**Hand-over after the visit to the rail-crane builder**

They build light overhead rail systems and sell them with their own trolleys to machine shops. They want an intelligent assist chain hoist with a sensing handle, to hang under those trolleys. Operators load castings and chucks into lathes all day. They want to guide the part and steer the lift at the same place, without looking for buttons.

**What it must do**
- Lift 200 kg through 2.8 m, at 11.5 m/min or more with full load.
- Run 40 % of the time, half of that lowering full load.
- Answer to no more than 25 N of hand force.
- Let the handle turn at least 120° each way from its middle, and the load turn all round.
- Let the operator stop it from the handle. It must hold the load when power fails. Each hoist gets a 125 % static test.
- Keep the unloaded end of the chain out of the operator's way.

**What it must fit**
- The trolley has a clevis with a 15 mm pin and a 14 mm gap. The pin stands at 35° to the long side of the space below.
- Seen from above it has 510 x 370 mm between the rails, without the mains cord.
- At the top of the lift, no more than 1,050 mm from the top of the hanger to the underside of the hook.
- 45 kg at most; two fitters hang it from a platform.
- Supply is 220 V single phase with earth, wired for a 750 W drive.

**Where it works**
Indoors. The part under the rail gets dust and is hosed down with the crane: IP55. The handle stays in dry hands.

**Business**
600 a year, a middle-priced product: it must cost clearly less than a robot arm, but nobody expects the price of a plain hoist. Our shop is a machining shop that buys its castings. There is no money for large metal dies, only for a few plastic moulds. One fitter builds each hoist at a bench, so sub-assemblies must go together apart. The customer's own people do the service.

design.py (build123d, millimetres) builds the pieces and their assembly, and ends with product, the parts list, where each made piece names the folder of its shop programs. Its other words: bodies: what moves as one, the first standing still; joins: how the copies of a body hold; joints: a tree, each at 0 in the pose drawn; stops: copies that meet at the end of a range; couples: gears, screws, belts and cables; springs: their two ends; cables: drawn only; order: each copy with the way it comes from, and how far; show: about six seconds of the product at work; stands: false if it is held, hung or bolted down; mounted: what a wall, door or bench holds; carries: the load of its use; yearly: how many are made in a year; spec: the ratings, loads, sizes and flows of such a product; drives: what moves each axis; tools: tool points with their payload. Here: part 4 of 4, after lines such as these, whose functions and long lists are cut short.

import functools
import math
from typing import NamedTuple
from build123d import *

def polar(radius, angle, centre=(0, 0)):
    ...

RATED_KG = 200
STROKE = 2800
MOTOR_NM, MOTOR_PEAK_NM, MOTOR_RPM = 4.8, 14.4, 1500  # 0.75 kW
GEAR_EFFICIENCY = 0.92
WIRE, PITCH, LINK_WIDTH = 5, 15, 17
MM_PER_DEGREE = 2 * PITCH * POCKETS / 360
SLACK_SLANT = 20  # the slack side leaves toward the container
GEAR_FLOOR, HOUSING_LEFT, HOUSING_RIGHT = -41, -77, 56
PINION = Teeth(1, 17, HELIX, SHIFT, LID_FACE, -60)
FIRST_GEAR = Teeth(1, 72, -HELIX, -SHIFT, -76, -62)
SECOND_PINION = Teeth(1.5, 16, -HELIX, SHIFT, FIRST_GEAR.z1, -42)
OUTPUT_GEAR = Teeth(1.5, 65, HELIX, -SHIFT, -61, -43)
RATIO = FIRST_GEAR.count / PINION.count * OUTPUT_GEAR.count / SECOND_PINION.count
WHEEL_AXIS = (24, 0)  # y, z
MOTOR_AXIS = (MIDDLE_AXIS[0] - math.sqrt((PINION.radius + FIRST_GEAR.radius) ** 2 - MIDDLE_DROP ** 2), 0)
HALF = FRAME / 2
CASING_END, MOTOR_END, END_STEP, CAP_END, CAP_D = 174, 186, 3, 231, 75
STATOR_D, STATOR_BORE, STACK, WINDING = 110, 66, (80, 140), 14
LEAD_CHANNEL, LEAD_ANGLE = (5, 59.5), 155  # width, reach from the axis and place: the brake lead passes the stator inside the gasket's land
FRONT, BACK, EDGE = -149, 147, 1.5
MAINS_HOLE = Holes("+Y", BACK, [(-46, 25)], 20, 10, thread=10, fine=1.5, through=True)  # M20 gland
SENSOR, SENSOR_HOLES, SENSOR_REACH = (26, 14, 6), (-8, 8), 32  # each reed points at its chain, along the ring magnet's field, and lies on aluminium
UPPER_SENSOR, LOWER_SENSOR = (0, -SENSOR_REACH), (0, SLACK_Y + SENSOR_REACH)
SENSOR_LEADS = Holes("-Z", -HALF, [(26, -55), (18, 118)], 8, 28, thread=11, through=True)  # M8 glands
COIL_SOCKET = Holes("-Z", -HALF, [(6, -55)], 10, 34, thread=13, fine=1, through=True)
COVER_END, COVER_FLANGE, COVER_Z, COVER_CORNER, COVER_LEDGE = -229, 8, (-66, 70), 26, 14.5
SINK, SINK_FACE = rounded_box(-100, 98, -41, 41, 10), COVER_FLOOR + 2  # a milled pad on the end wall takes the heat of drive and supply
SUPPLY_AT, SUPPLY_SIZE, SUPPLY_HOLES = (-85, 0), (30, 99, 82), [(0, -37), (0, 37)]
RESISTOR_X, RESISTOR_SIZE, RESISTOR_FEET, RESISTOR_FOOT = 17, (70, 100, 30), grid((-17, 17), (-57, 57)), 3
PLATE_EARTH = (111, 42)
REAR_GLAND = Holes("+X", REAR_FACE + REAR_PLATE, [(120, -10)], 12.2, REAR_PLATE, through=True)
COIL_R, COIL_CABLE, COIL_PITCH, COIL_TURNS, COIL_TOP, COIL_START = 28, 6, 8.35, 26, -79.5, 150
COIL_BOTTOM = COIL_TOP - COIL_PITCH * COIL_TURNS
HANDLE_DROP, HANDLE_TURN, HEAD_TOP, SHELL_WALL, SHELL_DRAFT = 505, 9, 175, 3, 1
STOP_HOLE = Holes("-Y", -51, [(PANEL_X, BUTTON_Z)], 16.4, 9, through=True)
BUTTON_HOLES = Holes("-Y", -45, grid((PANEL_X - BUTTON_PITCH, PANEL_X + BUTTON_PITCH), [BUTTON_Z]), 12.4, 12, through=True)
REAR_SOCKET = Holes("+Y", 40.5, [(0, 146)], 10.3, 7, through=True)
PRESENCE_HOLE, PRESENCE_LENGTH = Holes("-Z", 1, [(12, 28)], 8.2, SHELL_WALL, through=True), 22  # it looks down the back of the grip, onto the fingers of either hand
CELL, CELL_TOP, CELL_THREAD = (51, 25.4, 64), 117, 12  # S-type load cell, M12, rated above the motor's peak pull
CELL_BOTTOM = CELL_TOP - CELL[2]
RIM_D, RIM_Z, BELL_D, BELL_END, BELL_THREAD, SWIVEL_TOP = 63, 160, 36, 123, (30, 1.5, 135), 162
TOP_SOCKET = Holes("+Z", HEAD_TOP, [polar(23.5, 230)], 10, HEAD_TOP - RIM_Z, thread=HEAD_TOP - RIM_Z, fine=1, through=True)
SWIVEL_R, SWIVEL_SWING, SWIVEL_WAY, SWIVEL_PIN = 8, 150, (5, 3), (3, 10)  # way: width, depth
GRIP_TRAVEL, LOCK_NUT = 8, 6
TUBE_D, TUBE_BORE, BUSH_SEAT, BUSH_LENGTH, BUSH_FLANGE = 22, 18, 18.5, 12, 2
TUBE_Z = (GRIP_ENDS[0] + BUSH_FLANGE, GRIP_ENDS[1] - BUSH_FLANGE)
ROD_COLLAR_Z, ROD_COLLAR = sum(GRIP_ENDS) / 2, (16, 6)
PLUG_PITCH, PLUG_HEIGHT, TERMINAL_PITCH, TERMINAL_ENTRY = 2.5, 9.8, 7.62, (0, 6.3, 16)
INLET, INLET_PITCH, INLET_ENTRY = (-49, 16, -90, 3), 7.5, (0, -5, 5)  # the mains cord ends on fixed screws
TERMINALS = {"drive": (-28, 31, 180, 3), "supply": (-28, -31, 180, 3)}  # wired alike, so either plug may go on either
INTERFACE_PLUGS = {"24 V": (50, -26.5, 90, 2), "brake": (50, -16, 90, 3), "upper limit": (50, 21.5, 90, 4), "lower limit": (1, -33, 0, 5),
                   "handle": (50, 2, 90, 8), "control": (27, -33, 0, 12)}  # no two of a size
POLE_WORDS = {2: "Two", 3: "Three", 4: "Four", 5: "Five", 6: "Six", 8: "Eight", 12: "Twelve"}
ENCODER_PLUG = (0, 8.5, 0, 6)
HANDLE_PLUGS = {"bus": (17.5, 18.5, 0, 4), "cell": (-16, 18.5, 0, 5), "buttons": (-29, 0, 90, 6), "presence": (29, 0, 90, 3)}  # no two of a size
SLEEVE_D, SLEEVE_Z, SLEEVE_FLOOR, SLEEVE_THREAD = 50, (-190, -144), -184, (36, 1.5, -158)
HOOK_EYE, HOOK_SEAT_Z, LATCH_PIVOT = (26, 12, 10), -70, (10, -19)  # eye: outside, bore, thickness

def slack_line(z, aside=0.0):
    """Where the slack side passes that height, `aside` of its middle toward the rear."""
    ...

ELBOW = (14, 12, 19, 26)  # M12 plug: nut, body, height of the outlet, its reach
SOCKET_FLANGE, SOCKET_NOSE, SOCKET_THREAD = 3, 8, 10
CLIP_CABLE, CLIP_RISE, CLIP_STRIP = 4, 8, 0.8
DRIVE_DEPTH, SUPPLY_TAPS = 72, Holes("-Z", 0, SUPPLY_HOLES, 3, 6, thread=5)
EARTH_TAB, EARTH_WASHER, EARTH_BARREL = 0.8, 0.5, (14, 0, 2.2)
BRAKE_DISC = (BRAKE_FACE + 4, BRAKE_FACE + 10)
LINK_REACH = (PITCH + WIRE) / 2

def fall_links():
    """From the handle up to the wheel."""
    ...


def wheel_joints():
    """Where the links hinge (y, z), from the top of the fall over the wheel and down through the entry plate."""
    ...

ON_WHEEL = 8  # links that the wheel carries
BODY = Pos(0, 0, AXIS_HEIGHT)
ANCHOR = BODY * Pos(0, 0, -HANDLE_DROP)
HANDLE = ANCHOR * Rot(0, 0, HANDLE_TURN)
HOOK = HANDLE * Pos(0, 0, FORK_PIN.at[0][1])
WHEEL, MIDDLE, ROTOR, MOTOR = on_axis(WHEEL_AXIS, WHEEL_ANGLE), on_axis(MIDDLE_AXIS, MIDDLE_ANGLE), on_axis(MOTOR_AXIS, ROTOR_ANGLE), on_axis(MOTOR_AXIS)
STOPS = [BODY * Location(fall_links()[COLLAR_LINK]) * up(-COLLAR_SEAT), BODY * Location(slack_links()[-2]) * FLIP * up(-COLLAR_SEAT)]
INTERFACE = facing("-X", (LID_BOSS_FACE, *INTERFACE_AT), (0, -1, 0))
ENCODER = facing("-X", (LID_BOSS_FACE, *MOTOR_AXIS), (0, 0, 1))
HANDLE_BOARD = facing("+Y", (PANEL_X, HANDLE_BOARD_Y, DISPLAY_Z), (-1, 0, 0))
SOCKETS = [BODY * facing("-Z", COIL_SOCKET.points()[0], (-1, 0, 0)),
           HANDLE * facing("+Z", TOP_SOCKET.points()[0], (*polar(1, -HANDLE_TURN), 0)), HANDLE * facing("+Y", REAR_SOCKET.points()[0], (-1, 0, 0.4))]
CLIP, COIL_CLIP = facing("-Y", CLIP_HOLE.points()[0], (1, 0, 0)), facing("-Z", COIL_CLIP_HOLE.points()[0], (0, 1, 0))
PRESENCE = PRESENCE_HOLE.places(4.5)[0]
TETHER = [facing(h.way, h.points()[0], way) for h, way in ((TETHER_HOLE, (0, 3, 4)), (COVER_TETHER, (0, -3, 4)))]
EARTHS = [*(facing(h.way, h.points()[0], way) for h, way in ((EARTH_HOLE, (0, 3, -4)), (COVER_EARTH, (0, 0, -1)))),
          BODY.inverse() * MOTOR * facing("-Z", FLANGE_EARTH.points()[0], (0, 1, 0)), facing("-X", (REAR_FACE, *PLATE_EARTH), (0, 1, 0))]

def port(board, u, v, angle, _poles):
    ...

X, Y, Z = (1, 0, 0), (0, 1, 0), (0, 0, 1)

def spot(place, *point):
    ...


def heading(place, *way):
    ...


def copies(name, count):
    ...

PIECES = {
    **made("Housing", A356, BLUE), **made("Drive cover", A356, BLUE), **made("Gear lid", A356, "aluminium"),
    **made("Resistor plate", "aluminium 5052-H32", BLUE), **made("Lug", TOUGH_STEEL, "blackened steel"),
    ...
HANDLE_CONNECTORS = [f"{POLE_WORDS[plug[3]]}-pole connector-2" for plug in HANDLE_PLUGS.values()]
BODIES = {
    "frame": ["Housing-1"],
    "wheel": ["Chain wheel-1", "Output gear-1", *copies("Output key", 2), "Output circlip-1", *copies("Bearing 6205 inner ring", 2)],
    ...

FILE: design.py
SOLDERED = {"Interface board-1": ["Inlet terminal-1", *copies("Mains terminal", 2), *(f"{POLE_WORDS[plug[3]]}-pole connector-1" for plug in INTERFACE_PLUGS.values())],
            "Encoder board-1": ["Six-pole connector-1"], "Handle board-1": HANDLE_CONNECTORS}
# Load threads and all screws that shake go in with thread-locking adhesive, and drive, supply and resistor lie in heat paste; neither is listed
JOINS = [
    ["Wheel seal-1", "Housing-1", "press"], ["Pinion seal-1", "Housing-1", "press"], ["Pinion seal-2", "Gear lid-1", "press"],
    *([ring_copy, shaft, "press"] for ring_copy, shaft in (
        ("Bearing 6205 inner ring-1", "Chain wheel-1"), ("Bearing 6205 inner ring-2", "Chain wheel-1"), ("Bearing 6205 inner ring-3", "Motor shaft-1"),
        ("Bearing 6203 inner ring-1", "Intermediate shaft-1"), ("Bearing 6201 inner ring-1", "Intermediate shaft-1"), ("Bearing 6203 inner ring-2", "Motor shaft-1"),
        ("Bearing 6202 inner ring-1", "Pinion shaft-1"), ("Bearing 6202 inner ring-2", "Pinion shaft-1"))),
    *([name, board, "solder"] for board, names in SOLDERED.items() for name in names),
    ["Rotor-1", "Motor shaft-1", "press"], ["Stator-1", "Motor casing-1", "glue"], ["Bearing 6205 outer ring-3", "Motor flange-1", "glue"],
    ["Coupling guard-1", "Housing-1", "glue"], ["First gear circlip-1", "Intermediate shaft-1", "snap"],
    ["Output circlip-1", "Chain wheel-1", "snap"], ["Brake circlip-1", "Motor shaft-1", "snap"], ["Magnet holder-1", "Pinion shaft-1", "glue"], ["Encoder magnet-1", "Magnet holder-1", "glue"],
    *([pin, "Housing-1", "press"] for pin in (*copies("Lid dowel", 2), *copies("Cover dowel", 2))), ["Clinch stud-1", "Resistor plate-1", "press"],
    *([nut, "Container bracket-1", "press"] for nut in copies("Clinch nut", 4)),
    *(join for k in (1, 2) for join in ([f"Buffer spring-{k}", f"Stop collar-{k}", "press"], [f"Limit ring-{k}", f"Buffer spring-{k}", "press"], [f"Ring magnet-{k}", f"Limit ring-{k}", "glue"])),
    *([pin, f"Stop collar-{k // 2 + 1}", "press"] for k, pin in enumerate(copies("Collar pin", 4))),
    ["Stop collar-1", "Chain fall-1", "linked"], ["Stop collar-2", "Chain slack-1", "linked"],
    *([f"{pin}-{k}", holder, "press"] for pin in ("Lock pin", "Cotter") for k, holder in enumerate(("Chain anchor-1", "Hook fork-1"), 1)),
    ["Chain slack-1", "Chain container-1", "rests"], ["Stop collar-2", "Chain container-1", "rests"],
    ["Grip-1", "Grip tube-1", "overmould"], ["Grip bush-1", "Grip tube-1", "press"], ["Grip bush-2", "Grip tube-1", "press"], ["Grip magnet-1", "Magnet arm-1", "glue"],
    ["Display-1", "Handle board-1", "solder"], ["Swivel pin-1", "Chain anchor-1", "press"],
]

SWIVEL_ENDS = [side * SWIVEL_SWING - HANDLE_TURN for side in (-1, 1)]
LIFT_AT = spot(BODY, 0, 0, wheel_joints()[0][1] + 12)
JOINTS = [
    {"name": "wheel", "type": "hinge", "on": "frame", "moves": "wheel", "at": spot(WHEEL, 0, 0, 0), "axis": X, "range": [0, STROKE / MM_PER_DEGREE]},
    {"name": "intermediate", "type": "hinge", "on": "frame", "moves": "intermediate", "at": spot(MIDDLE, 0, 0, GEAR_FLOOR), "axis": X},
    {"name": "rotor", "type": "hinge", "on": "frame", "moves": "rotor", "at": spot(ROTOR, 0, 0, HOUSING_RIGHT), "axis": X},
    {"name": "lift", "type": "cord", "on": "frame", "moves": "fall", "at": LIFT_AT, "range": [0, STROKE]},
    {"name": "handle swivel", "type": "hinge", "on": "fall", "moves": "handle", "at": spot(HANDLE, 0, 0, SWIVEL_TOP), "axis": Z, "range": SWIVEL_ENDS},
    {"name": "grip", "type": "slide", "on": "handle", "moves": "grip", "at": spot(HANDLE, 0, 0, ROD_COLLAR_Z), "axis": Z, "range": [-GRIP_TRAVEL, GRIP_TRAVEL]},
    {"name": "tool swivel", "type": "hinge", "on": "handle", "moves": "fork", "at": spot(HANDLE, 0, 0, SLEEVE_FLOOR), "axis": Z},
    {"name": "hook", "type": "hinge", "on": "fork", "moves": "hook", "at": spot(HOOK, 0, 0, 0), "axis": heading(HOOK, *Y), "slack": True},
    # The latch is held against the hook's tip by the torsion spring that it is sold with, which is not drawn
    {"name": "latch", "type": "hinge", "on": "hook", "moves": "latch", "at": spot(HOOK, LATCH_PIVOT[0], 0, LATCH_PIVOT[1]), "axis": heading(HOOK, *Y), "range": [0, 45],
     "holds_by": ["Hook latch-1", "Hook-1"]},
]


def cable(d, finish, *stretches):
    """Each stretch is (body, place, points): the points lie in that place's frame, and one that ends in a direction runs that way."""
    rows = [(body, place, p) for body, place, points in stretches for p in points]
    spots = [Vector(spot(place, *p[:3])) for _, place, p in rows]
    ways = [heading(place, *p[3]) if len(p) > 3 else [round(v, 3) for v in (spots[min(k + 1, len(spots) - 1)] - spots[max(k - 1, 0)]).normalized()]
            for k, (_, place, p) in enumerate(rows)]
    return {"d": d, "finish": finish, "through": [[row[0], list(at), way] for row, at, way in zip(rows, spots, ways)]}


def turns(*rows):
    """Points on open turns that run clockwise as they sink: (radius, angle, z)."""
    return [(*polar(r, a), z, (*polar(1, a - 90), -0.04)) for r, a, z in rows]


def lead(d, body, place, *corners, finish="black rubber"):
    """A cable in straight runs between corners, which it rounds at 3.5 diameters."""
    spots = [Vector(p) for p in corners]
    ways = [(b - a).normalized() for a, b in zip(spots, spots[1:])]
    points = [(spots[0], ways[0])]
    for corner, before, after in zip(spots[1:], ways, ways[1:]):
        reach = 3.5 * d * math.tan(math.radians(before.get_angle(after)) / 2)
        points += [(corner - before * reach, before), (corner + after * reach, after)]
    points = [a for a, b in zip(points, [*points[1:], (spots[-1],)]) if (b[0] - a[0]).length > 1 or a is points[0]] + [(spots[-1], ways[-1])]
    return cable(d, finish, (body, place, [(*at, tuple(way)) for at, way in points]))


def pair(d, *corners):
    """Two wires side by side in the handle's head."""
    return [lead(d, "handle", HANDLE * Pos(side * 0.4 * d, 0, side * 0.4 * d), *corners, finish=finish) for side, finish in ((-1, "red plastic"), (1, "black plastic"))]


def on_plug(board, plug, above=0.0):
    return spot(port(board, *plug), 0, 0, PLUG_HEIGHT + above)


def to_plug(board, plug, above):
    """The last corner and the end of a lead that comes down on a plug."""
    return on_plug(board, plug, above), on_plug(board, plug)


def at_terminal(name, out=0.0):
    return spot(port(INTERFACE, *TERMINALS[name]) * Pos(0, out, 0), *TERMINAL_ENTRY)


def at_inlet(out=0.0):
    return spot(port(INTERFACE, *INLET) * Pos(0, -out, 0), *INLET_ENTRY)


def at_ring(place, out=0.0):
    return spot(place * Pos(out, 0, 0), *EARTH_BARREL)


def at_earth(k, out=0.0):
    return at_ring(EARTHS[k], out)


def by_motor(x, radius):
    """On that side of the motor's axis where its leads run."""
    return x, *polar(radius, LEAD_ANGLE, MOTOR_AXIS)


DOWN, LEFT = (0, 0, -1), (-1, 0, 0)
OUTLET = (ELBOW[3], 0, ELBOW[2])
COIL_END = turns((COIL_R, COIL_START, COIL_BOTTOM + HANDLE_DROP))
CLIP_LOOP, COIL_LOOP = ((0, CLIP_RISE, d / 2 + CLIP_STRIP) for d in (CLIP_CABLE, COIL_CABLE))
RESISTOR_LEAD = (BACK + RESISTOR_SIZE[2] / 2, REAR_GLAND.at[0][1])
GLAND_END, DRIVE_TOP, SUPPLY_TOP = spot(MAINS_HOLE.places()[0], 0, 0, -8), SINK_FACE + DRIVE_DEPTH, SINK_FACE + SUPPLY_SIZE[2]
STOP_RUN = [REAR_SOCKET.points(-SOCKET_THREAD)[0], (0, 22, 146), (0, 22, 122), (-33, 16, 108), (-33, -15, 100), STOP_HOLE.points(-36)[0], STOP_HOLE.points(-30)[0]]
OVER_WHEEL = [(0, *polar(WHEEL_AXIS[0], a, WHEEL_AXIS), (0, *polar(1, a - 90))) for a in (180, 140, 100, 60, SLACK_SLANT)]

# Supply rails
#   220 V AC, 4 A, 9 A peak: mains cord, gland, interface board with its 10 A fuse, then servo drive and power supply. Housing, cover, motor and resistor plate each have an earth stud.
#   24 V, 1.5 A: power supply to interface board. Brake 0.63 A, stop relays 0.04 A, limit switches 0.01 A, handle 0.1 A.
#   5 V, 0.1 A: servo drive to encoder board. 3.3 V, 0.5 A: converter on the handle board, for processor, display, load cell and grip sensor.
# Motor, 4 A and 12 A peak: servo drive, 4 x 0.75 mm2 lead through the duct. Braking resistor: the drive's chopper, and its cut-out the drive's fault input, by the resistor lead.
# Brake: transistor on the interface board behind the contacts of both stop relays, brake lead through the duct and the casing's channel.
#   The drive reads back that the transistor has opened, and trips if it has not.
# Encoder: the drive reads the rotor's absolute angle over SPI before it opens the brake. The angle's offset is taught unloaded, which the drive refuses unless the load cell reads an empty hook, and the turn count is stored at power-off.
# Limit switches: interface board, a lead each, and on to the drive by the control lead.
# Stop button: two NC contacts, rear tail of the coiled cable, one in the plus and one in the minus of two force-guided relays that take 24 V off the STO inputs and the brake.
#   Their coils are fed through the drive's ready contact, which opens at any stop or trip, and closes again only on a reset with both relays' NC contacts made.
# Load cell, grip sensor, presence sensor and buttons: handle board, which reaches the drive over CAN by the top tail and the coiled cable.
# Leads to cover, resistor plate, motor and shells have slack for service, more than the cover's tether, and are drawn taut
CABLES = [
    # The chain from the slack side over the wheel to the fall: its links there are drawn as their centre line
    cable(WIRE, "zinc steel", ("frame", Location(), [(*LIFT_AT, DOWN)]), ("fall", BODY, [(0, 0, fall_links()[-1].origin.Z + LINK_REACH + WIRE / 2, DOWN)])),
    cable(WIRE, "zinc steel", ("frame", BODY, [*OVER_WHEEL, (0, *slack_line(wheel_joints()[ON_WHEEL][1] + WIRE), OVER_WHEEL[-1][3])])),
    # Coiled cable: its top tail, and the two tails on the handle
    cable(COIL_CABLE, "black rubber", ("frame", SOCKETS[0], [(*OUTLET, X)]), ("frame", BODY * COIL_CLIP, [(x, *COIL_LOOP[1:], X) for x in (-6, 6)]),
          ("frame", BODY, turns((COIL_R, COIL_START, COIL_TOP)))),
    cable(5, "black rubber", ("handle", ANCHOR, COIL_END + turns((COIL_R, 80, 203), (33, 10, 198))), ("handle", SOCKETS[1], [(*OUTLET, LEFT)])),
    cable(CLIP_CABLE, "black rubber", ("handle", ANCHOR, COIL_END + turns((32, 80, 203.5), (37, 0, 195), (37, -90, 188))),
          ("handle", ANCHOR, turns((37, -180, 186), (41, -270, 183), (44, -360, 171))), ("handle", HANDLE * CLIP, [(x, *CLIP_LOOP[1:], LEFT) for x in (4, -4)]),
          ("handle", HANDLE, [*turns((48, -180, 162)), (-42, 38, 162, (0.2, 1, 0))]), ("handle", SOCKETS[2], [(*OUTLET, LEFT)])),
    # Mains cord, its cores and earth wires, and the feeds of drive and power supply
    lead(9, "frame", BODY, MAINS_HOLE.points(150)[0], GLAND_END),
    lead(4.5, "frame", BODY, GLAND_END, (GLAND_END[0], 116, GLAND_END[2]), at_inlet(30), at_inlet(), finish="grey plastic"),
    lead(2.8, "frame", BODY, (GLAND_END[0], GLAND_END[1], 28), (GLAND_END[0], 109, 28), at_earth(0, 13), at_earth(0), finish="green plastic"),
    lead(2.8, "frame", BODY, (*GLAND_END[:2], 22), (GLAND_END[0], 128, 22), (-25, 128, 22), (-25, 124, 2), at_earth(1, 22), at_earth(1), finish="green plastic"),
    lead(2.8, "frame", BODY, (GLAND_END[0] + 3, *GLAND_END[1:]), (GLAND_END[0] + 3, 124, 25), (20, 136, PLATE_EARTH[1]), at_earth(3, 11), at_earth(3), finish="green plastic"),
    lead(4.5, "frame", BODY, at_terminal("drive"), at_terminal("drive", 19), (-155, 54, 5.7), (-155, 54, 26), finish="grey plastic"),
    lead(4.5, "frame", BODY, at_terminal("supply"), at_terminal("supply", 16.5), (-119, -92, -53.8), (-119, -92, -23), (SUPPLY_TOP, -92, -23), finish="grey plastic"),
    # 24 V, control, encoder and resistor leads
    lead(3, "frame", BODY, (SUPPLY_TOP, -92, -4), (-126, -92, -4), *to_plug(INTERFACE, INTERFACE_PLUGS["24 V"], 13), finish="red plastic"),
    lead(4, "frame", BODY, (DRIVE_TOP, -30, -30), (-131, -30, -30), *to_plug(INTERFACE, INTERFACE_PLUGS["control"], 16)),
    lead(3, "frame", BODY, (DRIVE_TOP, -48, -30), (-135, -48, -30), *to_plug(ENCODER, ENCODER_PLUG, 20)),
    lead(5, "frame", BODY, (RESISTOR_X + RESISTOR_SIZE[0] / 2, *RESISTOR_LEAD), (104, *RESISTOR_LEAD), (104, *REAR_GLAND.at[0]), (-125, *REAR_GLAND.at[0]), (-127, 80, -30), (DRIVE_TOP, 80, -30)),
    # The rope that the opened cover hangs on
    lead(1.5, "frame", BODY, at_ring(TETHER[0]), at_ring(TETHER[0], 8), *((20, *at_ring(eye, 8)[1:]) for eye in TETHER), at_ring(TETHER[1], 8), at_ring(TETHER[1]), finish="stainless steel"),
    # Motor lead with its earth core, brake, upper limit and handle leads, which share the duct, and the lower limit lead
    lead(6, "frame", BODY, by_motor(STACK[0] - WINDING, 38.5), by_motor(30, 38.5), (2, -116, 31), (-125.5, -116, 31), (-125.5, -30, 34), (DRIVE_TOP, -30, 34), finish="orange plastic"),
    lead(2, "frame", BODY, at_earth(2), at_earth(2, 8), (22, -132, 0), (14, -128, 21), (6, -121, 30.5), (-132, -121, 30.5), (-132, -38, 34), (DRIVE_TOP, -38, 34), finish="green plastic"),
    lead(3, "frame", BODY, by_motor(BRAKE_DISC[1] + 8, 28), by_motor(158, 28), by_motor(158, 57.5), by_motor(72, 57.5), by_motor(63, 45.5), by_motor(25, 45.5), (2, -123, 25),
         (-135, -123, 25), *to_plug(INTERFACE, INTERFACE_PLUGS["brake"], 22)),
    lead(3, "frame", BODY, (SENSOR[1] / 2, -34, -HALF - SENSOR[2] / 2), (26, -34, -HALF - SENSOR[2] / 2), (26, -34, -91), (*SENSOR_LEADS.at[0], -91), (*SENSOR_LEADS.at[0], 32),
         (13, -111, 27), (-116, -111, 27), *to_plug(INTERFACE, INTERFACE_PLUGS["upper limit"], 11)),
    lead(5, "frame", BODY, spot(BODY.inverse() * SOCKETS[0], 0, 0, -SOCKET_THREAD), (*COIL_SOCKET.at[0], 39), (4, -117.5, 21), (-131, -117.5, 21),
         *to_plug(INTERFACE, INTERFACE_PLUGS["handle"], 18.2)),
    lead(3, "frame", BODY, (*LOWER_SENSOR, -HALF - SENSOR[2]), (*LOWER_SENSOR, -91), (*SENSOR_LEADS.at[1], -91), (*SENSOR_LEADS.at[1], -33),
         (-128, 120, -38), *to_plug(INTERFACE, INTERFACE_PLUGS["lower limit"], 15)),
    # In the head: supply and bus, load cell, presence sensor, two buttons and stop circuit
    lead(3, "handle", HANDLE, TOP_SOCKET.points(-SOCKET_THREAD)[0], TOP_SOCKET.points(-40)[0], (-22.5, -18, 100), *to_plug(HANDLE_BOARD, HANDLE_PLUGS["bus"], 11)),
    lead(2.5, "handle", HANDLE, (CELL[0] / 2, 0, 85), (38, 0, 85), (38, -16, 73), *to_plug(HANDLE_BOARD, HANDLE_PLUGS["cell"], 11)),
    lead(2.5, "handle", HANDLE, spot(PRESENCE, 0, 0, -PRESENCE_LENGTH), (*PRESENCE_HOLE.at[0], CELL_BOTTOM), (-34, PRESENCE_HOLE.at[0][1], CELL_BOTTOM),
         *to_plug(HANDLE_BOARD, HANDLE_PLUGS["presence"], 12)),
    *(core for end in BUTTON_HOLES.points(-24) for core in pair(1.3, end, end + Vector(0, 7, 0), *to_plug(HANDLE_BOARD, HANDLE_PLUGS["buttons"], 8))),
    *(core for side in (-1, 1) for core in pair(1.3, *(Vector(corner) + Vector(side, 0, -side) for corner in STOP_RUN))),  # a pair to each contact
]


def put(names, way, travel, **words):
    return {"put": [names] if isinstance(names, str) else names, "from": list(way), "travel": travel, **words}


def bearing(size, k):
    return [f"Bearing {size} inner ring-{k}", f"Bearing {size} outer ring-{k}"]


def screwed_on(name, teeth, shaft, travel):
    """A helical gear turns as it slides into mesh."""
    return put(name, LEFT, travel, lead=round(2 * math.pi * teeth.radius / math.tan(math.radians(teeth.helix)), 1), at=spot(shaft, 0, 0, 0))


def thrust(k):
    return [f"Thrust bearing seat-{k}", f"Thrust bearing race-{k}"]


def earthed(k, way, fastener=None):
    return [put(name, way, 12) for name in (f"Earth terminal-{k}", f"Earth washer-{k}", fastener or f"Earth screw-{k}")]


def group(name, *steps):
    return {"group": name, "steps": [{"put": [steps[0]]}, *steps[1:]]}


FACE, REAR, SIDE = heading(HANDLE, 0, -1, 0), heading(HANDLE, *Y), heading(HANDLE, *X)
ORDER = [
    {"put": ["Housing-1"]},
    # Each bearing is pressed onto its shaft by its inner ring, and then slides into its seat
    put("Wheel seal-1", X, 100), put("Pinion seal-1", LEFT, 60), put("Inner guide-1", X, 80),
    group("wheel", "Chain wheel-1", put(bearing(6205, 1), LEFT, 65), put(bearing(6205, 2), X, 20), put("Stripper-1", DOWN, 30)), put("@wheel", X, 140),
    put(copies("Stripper pin", 2), X, 80), put("Outer guide-1", X, 65), put("Bearing plate-1", X, 45), put(copies("Guide screw", 4), X, 90),
    group("intermediate", "Intermediate shaft-1", put(bearing(6203, 1), X, 15)), put("@intermediate", LEFT, 55),
    group("pinion", "Pinion shaft-1", put(bearing(6202, 1), X, 50)), put("@pinion", LEFT, 90),
    screwed_on("Output gear-1", OUTPUT_GEAR, WHEEL, 55), put(copies("Output key", 2), LEFT, 55), put("Output circlip-1", LEFT, 25),
    screwed_on("First gear-1", FIRST_GEAR, MIDDLE, 35), put("First gear key-1", LEFT, 35), put("First gear circlip-1", LEFT, 20), put(bearing(6201, 1), LEFT, 15),
    # The pinion shaft is backed at its free end while its outer bearing, and then its hub, is pressed on
    put(bearing(6202, 2), LEFT, 20), {"put": ["Pinion key-1"], "path": [heading(ROTOR, 6, 0, 0), [75, 0, 0]]}, put("Pinion hub-1", X, 75),
    put("Magnet holder-1", LEFT, 10), put("Encoder magnet-1", LEFT, 10), put("Coupling spider-1", X, 60), put("Coupling guard-1", X, 80),
    put([*copies("Lid dowel", 2), *copies("Cover dowel", 2)], LEFT, 15), put("Lid gasket-1", LEFT, 30),
    group("lid", "Gear lid-1", put("Pinion seal-2", X, 25)), put("@lid", LEFT, 30), put(copies("Lid screw", 6), LEFT, 25),
    put("Socket-1", DOWN, 15), put("Mains gland-1", Y, 12), put(copies("Sensor gland", 2), DOWN, 12),
    group("rotor", "Motor shaft-1", put("Rotor-1", X, 120), put(bearing(6205, 3), LEFT, 50), put(bearing(6203, 2), X, 45), put("Brake key-1", heading(ROTOR, *X), 10)),
    # The brake goes on its plate first and the flange last, so the brake lead is laid along the channel while both ends of the casing are open
    group("brake", "Motor end plate-1", put(["Brake-1", "Brake disc-1"], X, 10), put(copies("Brake screw", 3), X, 50)),
    group("motor", "Motor casing-1", put("Stator-1", X, 105), put("Casing gasket-2", X, 10), put("@brake", X, 15), put(copies("Casing screw", 8)[4:], X, 20),
          put("@rotor", LEFT, 155), put("Brake circlip-1", X, 25), put("Casing gasket-1", LEFT, 45), put("Motor flange-1", LEFT, 50), put(copies("Casing screw", 8)[:4], LEFT, 20),
          put("Motor key-1", heading(ROTOR, *X), 10), put("Motor hub-1", LEFT, 25), *earthed(3, LEFT)),
    put("Motor gasket-1", X, 20), put("@motor", X, 55), put(copies("Motor screw", 4), X, 30),
    group("cap", "Brake cap-1", put("Cap ring-1", LEFT, 5)), put("@cap", X, 45), put(copies("Cap seal", 3), X, 8), put(copies("Cap screw", 3), X, 25),
    put("Lug-1", Z, 10), put(copies("Lug screw", 4), Z, 25),
    *(step for board in ("Interface board-1", "Encoder board-1") for step in (group(board[:-2], board, put(SOLDERED[board], LEFT, 10)), put(f"@{board[:-2]}", LEFT, 10))),
    put(copies("Board screw", 6), LEFT, 12), *earthed(1, LEFT),
    put("Braking resistor-1", Y, 10), put(copies("Resistor screw", 4), Y, 15),
    group("plate", "Resistor plate-1", put("Clinch stud-1", X, 12), put("Resistor gland-1", X, 12), put("Gland nut-1", LEFT, 8), *earthed(4, LEFT, "Earth nut-1")),
    put("Plate gasket-1", X, 10), put("@plate", X, 25), put(copies("Plate screw", 4), X, 15), put("Tether eye-1", LEFT, 12), put("Tether screw-1", LEFT, 12),
    group("cover", "Drive cover-1", put(["Servo drive-1", "Power supply-1"], X, 150), put([*copies("Drive seal", 4), *copies("Supply seal", 2)], LEFT, 8),
          put([*copies("Drive screw", 4), *copies("Supply screw", 2)], LEFT, 20), *earthed(2, X), put("Tether eye-2", X, 12), put("Tether screw-2", X, 12)),
    put("Cover gasket-1", LEFT, 40), put("@cover", LEFT, 50), put(copies("Cover screw", 4), LEFT, 25),
    put(copies("Entry plate", 2), DOWN, 10), put(copies("Entry screw", 4), DOWN, 20),
    group("bracket", "Container bracket-1", put(["Clinch nut-1", "Clinch nut-2"], Y, 5), put(["Clinch nut-3", "Clinch nut-4"], (0, -1, 0), 5)),
    put("@bracket", DOWN, 20), put(copies("Bracket screw", 4), DOWN, 30), put(copies("Limit sensor", 2), DOWN, 25), put(copies("Sensor screw", 4), DOWN, 20),
    {"put": ["Chain fall-1", "Chain slack-1"], "in_place": "threaded"},
    *(step for k, stop, chain in zip((1, 2), STOPS, ("Chain fall-1", "Chain slack-1")) for step in (
        group(f"stop {k}", f"Stop collar-{k}", put(f"Buffer spring-{k}", heading(stop, *Z), 10), put(f"Limit ring-{k}", heading(stop, *Z), 10), put(f"Ring magnet-{k}", heading(stop, *Z), 20)),
        {"put": [f"@stop {k}"], "along": chain}, put(copies("Collar pin", 2 * k)[-2:], heading(stop, *X), 32))),
    put("Chain container-1", DOWN, 180), put(["Container screw-1", "Container screw-2"], (0, -1, 0), 12), put(["Container screw-3", "Container screw-4"], Y, 12),
    {"put": ["Coiled cable-1"], "in_place": "threaded"}, put("Moulded plug-1", DOWN, 15), put("Coil clip-1", DOWN, 10), put("Coil clip screw-1", DOWN, 12),
    group("hook", "Hook fork-1", put(["Hook-1", "Hook latch-1"], DOWN, 30), put("Hook pin-1", REAR, 30), put("Lock pin-2", SIDE, 20)),
    group("coupling", "Coupling sleeve-1", put("@hook", DOWN, 35), put(thrust(2), Z, 45), put("Swivel nut-2", Z, 35), put("Cotter-2", SIDE, 35)),
    group("arm", "Magnet arm-1", put("Grip magnet-1", FACE, 6)),
    # The grip is moulded onto its tube, not pushed on
    group("grip", "Grip tube-1", put("Grip-1", DOWN, 145), put("Grip bush-1", Z, 15), put("@arm", Z, 15), put("Arm screw-1", SIDE, 8)),
    group("rod", "Load rod-1", put("Grip spring-1", Z, 115), put("Grip spring-2", DOWN, 115), put("@grip", Z, 200), put("Grip bush-2", DOWN, 45), put("Lock nut-1", Z, 20),
          put("Coupling plug-1", DOWN, 20), put("Plug screw-1", SIDE, 20), put("@coupling", DOWN, 30), put("Sleeve screw-1", SIDE, 12), put("Sleeve screw-2", heading(HANDLE, *LEFT), 12)),
    group("board", "Handle board-1", put(SOLDERED["Handle board-1"], REAR, 10), put("Display-1", FACE, 10)),
    group("front", "Front shell-1", put(["Stop button-1", *copies("Push button", 2)], FACE, 40), put(["Stop nut-1", *copies("Button nut", 2)], REAR, 45),
          put("@board", REAR, 60), put(copies("Handle board screw", 4), REAR, 50), put("Cable clip-1", FACE, 5), put("Clip screw-1", FACE, 18)),
    group("rear", "Rear shell-1", put("Socket-3", REAR, 12), put("Socket nut-1", FACE, 35),
          put("Sensor nut-2", Z, 12), put("Presence sensor-1", DOWN, 25), put("Sensor nut-1", DOWN, 8)),
    group("anchor", "Chain anchor-1", put("Swivel pin-1", Z, 30)), group("cell", "Load cell-1", put("Cell stud-1", Z, 15), put("Stud nut-1", Z, 20)),
    group("handle", "Handle chassis-1", put("Socket-2", Z, 12), put("@anchor", Z, 40), put(thrust(1), DOWN, 45), put("Swivel nut-1", DOWN, 35), put("Cotter-1", X, 30),
          put("@cell", DOWN, 15), put("@rod", DOWN, 15), put("@front", FACE, 70), put("@rear", REAR, 70),
          put([*copies("Shell screw", 6), "Rim screw-1"], REAR, 60)),
    put("@handle", DOWN, 20), put("Anchor pin-1", X, 25), put("Lock pin-1", Y, 20), put("Elbow plug-1", Z, 9), put("Elbow plug-2", REAR, 12),
]

WHEEL_NM = MOTOR_NM * RATIO * GEAR_EFFICIENCY
LOAD_N = RATED_KG * 9.81
product = {
    "name": "Servo chain hoist with in-line sensing handle",
    "yearly": 600,
    "pieces": PIECES,
    "bodies": BODIES,
    "joins": JOINS,
    "joints": JOINTS,
    "stops": [{"joint": "grip", "at": GRIP_TRAVEL, "between": ["Grip bush-1", "Lock nut-1"]}, {"joint": "grip", "at": -GRIP_TRAVEL, "between": ["Grip bush-2", "Coupling plug-1"]},
              *({"joint": "handle swivel", "at": end, "between": ["Handle chassis-1", "Swivel pin-1"]} for end in SWIVEL_ENDS)],
    "couples": [{"follows": "intermediate", "drive": "wheel", "ratio": -OUTPUT_GEAR.count / SECOND_PINION.count, "between": ["Intermediate shaft-1", "Output gear-1"]},
                {"follows": "rotor", "drive": "intermediate", "ratio": -FIRST_GEAR.count / PINION.count, "between": ["Pinion shaft-1", "First gear-1"]},
                {"follows": "lift", "drive": "wheel", "ratio": MM_PER_DEGREE, "drum": "Chain wheel-1"}],
    "drives": [{"joint": "wheel", "by": ["Stator-1", "Rotor-1"], "rated": round(WHEEL_NM), "peak": round(WHEEL_NM * MOTOR_PEAK_NM / MOTOR_NM), "speed": round(6 * MOTOR_RPM / RATIO), "brake": True}],
    "tools": [{"on": "Hook-1", "at": spot(HOOK, 0, 0, HOOK_SEAT_Z), "payload_kg": RATED_KG}],
    "springs": [{"copy": "Grip spring-1", "from": ["handle", spot(HANDLE, 0, 0, ROD_COLLAR_Z + ROD_COLLAR[1] / 2)], "to": ["grip", spot(HANDLE, 0, 0, TUBE_Z[1] - BUSH_LENGTH)]},
                {"copy": "Grip spring-2", "from": ["grip", spot(HANDLE, 0, 0, TUBE_Z[0] + BUSH_LENGTH)], "to": ["handle", spot(HANDLE, 0, 0, ROD_COLLAR_Z - ROD_COLLAR[1] / 2)]},
                # The coiled cable stretches like a spring but carries no load
                {"copy": "Coiled cable-1", "from": ["frame", spot(BODY, 0, 0, COIL_TOP)], "to": ["handle", spot(BODY, 0, 0, COIL_BOTTOM)]}],
    "cables": CABLES,
    "order": ORDER,
    "show": [{"move": {"grip": -GRIP_TRAVEL}, "seconds": 0.3}, {"move": {"wheel": 1000}, "seconds": 2}, {"move": {"grip": 0, "latch": 45}, "seconds": 0.4},
             {"move": {"handle swivel": 70, "tool swivel": 180, "latch": 0}, "seconds": 1}, {"move": {"grip": GRIP_TRAVEL}, "seconds": 0.3},
             {"move": {"wheel": 0, "handle swivel": 0}, "seconds": 2}, {"move": {"grip": 0, "tool swivel": 0}, "seconds": 0.5}],
    "carries": [{"on": ["Hook-1"], "newtons": round(LOAD_N)}],
    "stands": False,
    "mounted": ["Lug-1"],
    # IP55 holds for the body; the handle's shells have no gasket and are for dry rooms
    "spec": {"grams": 40000, "size": [CAP_END - COVER_END, None, None], "volts": 220, "watts": 750, "ip": 55,
             "loads": [{"on": "Hook-1", "newtons": round(LOAD_N), "way": DOWN, "at": spot(HOOK, 0, 0, HOOK_SEAT_Z)}, {"joint": "wheel", "newton_metres": 49}, {"joint": "grip", "newtons": 100}]},
}
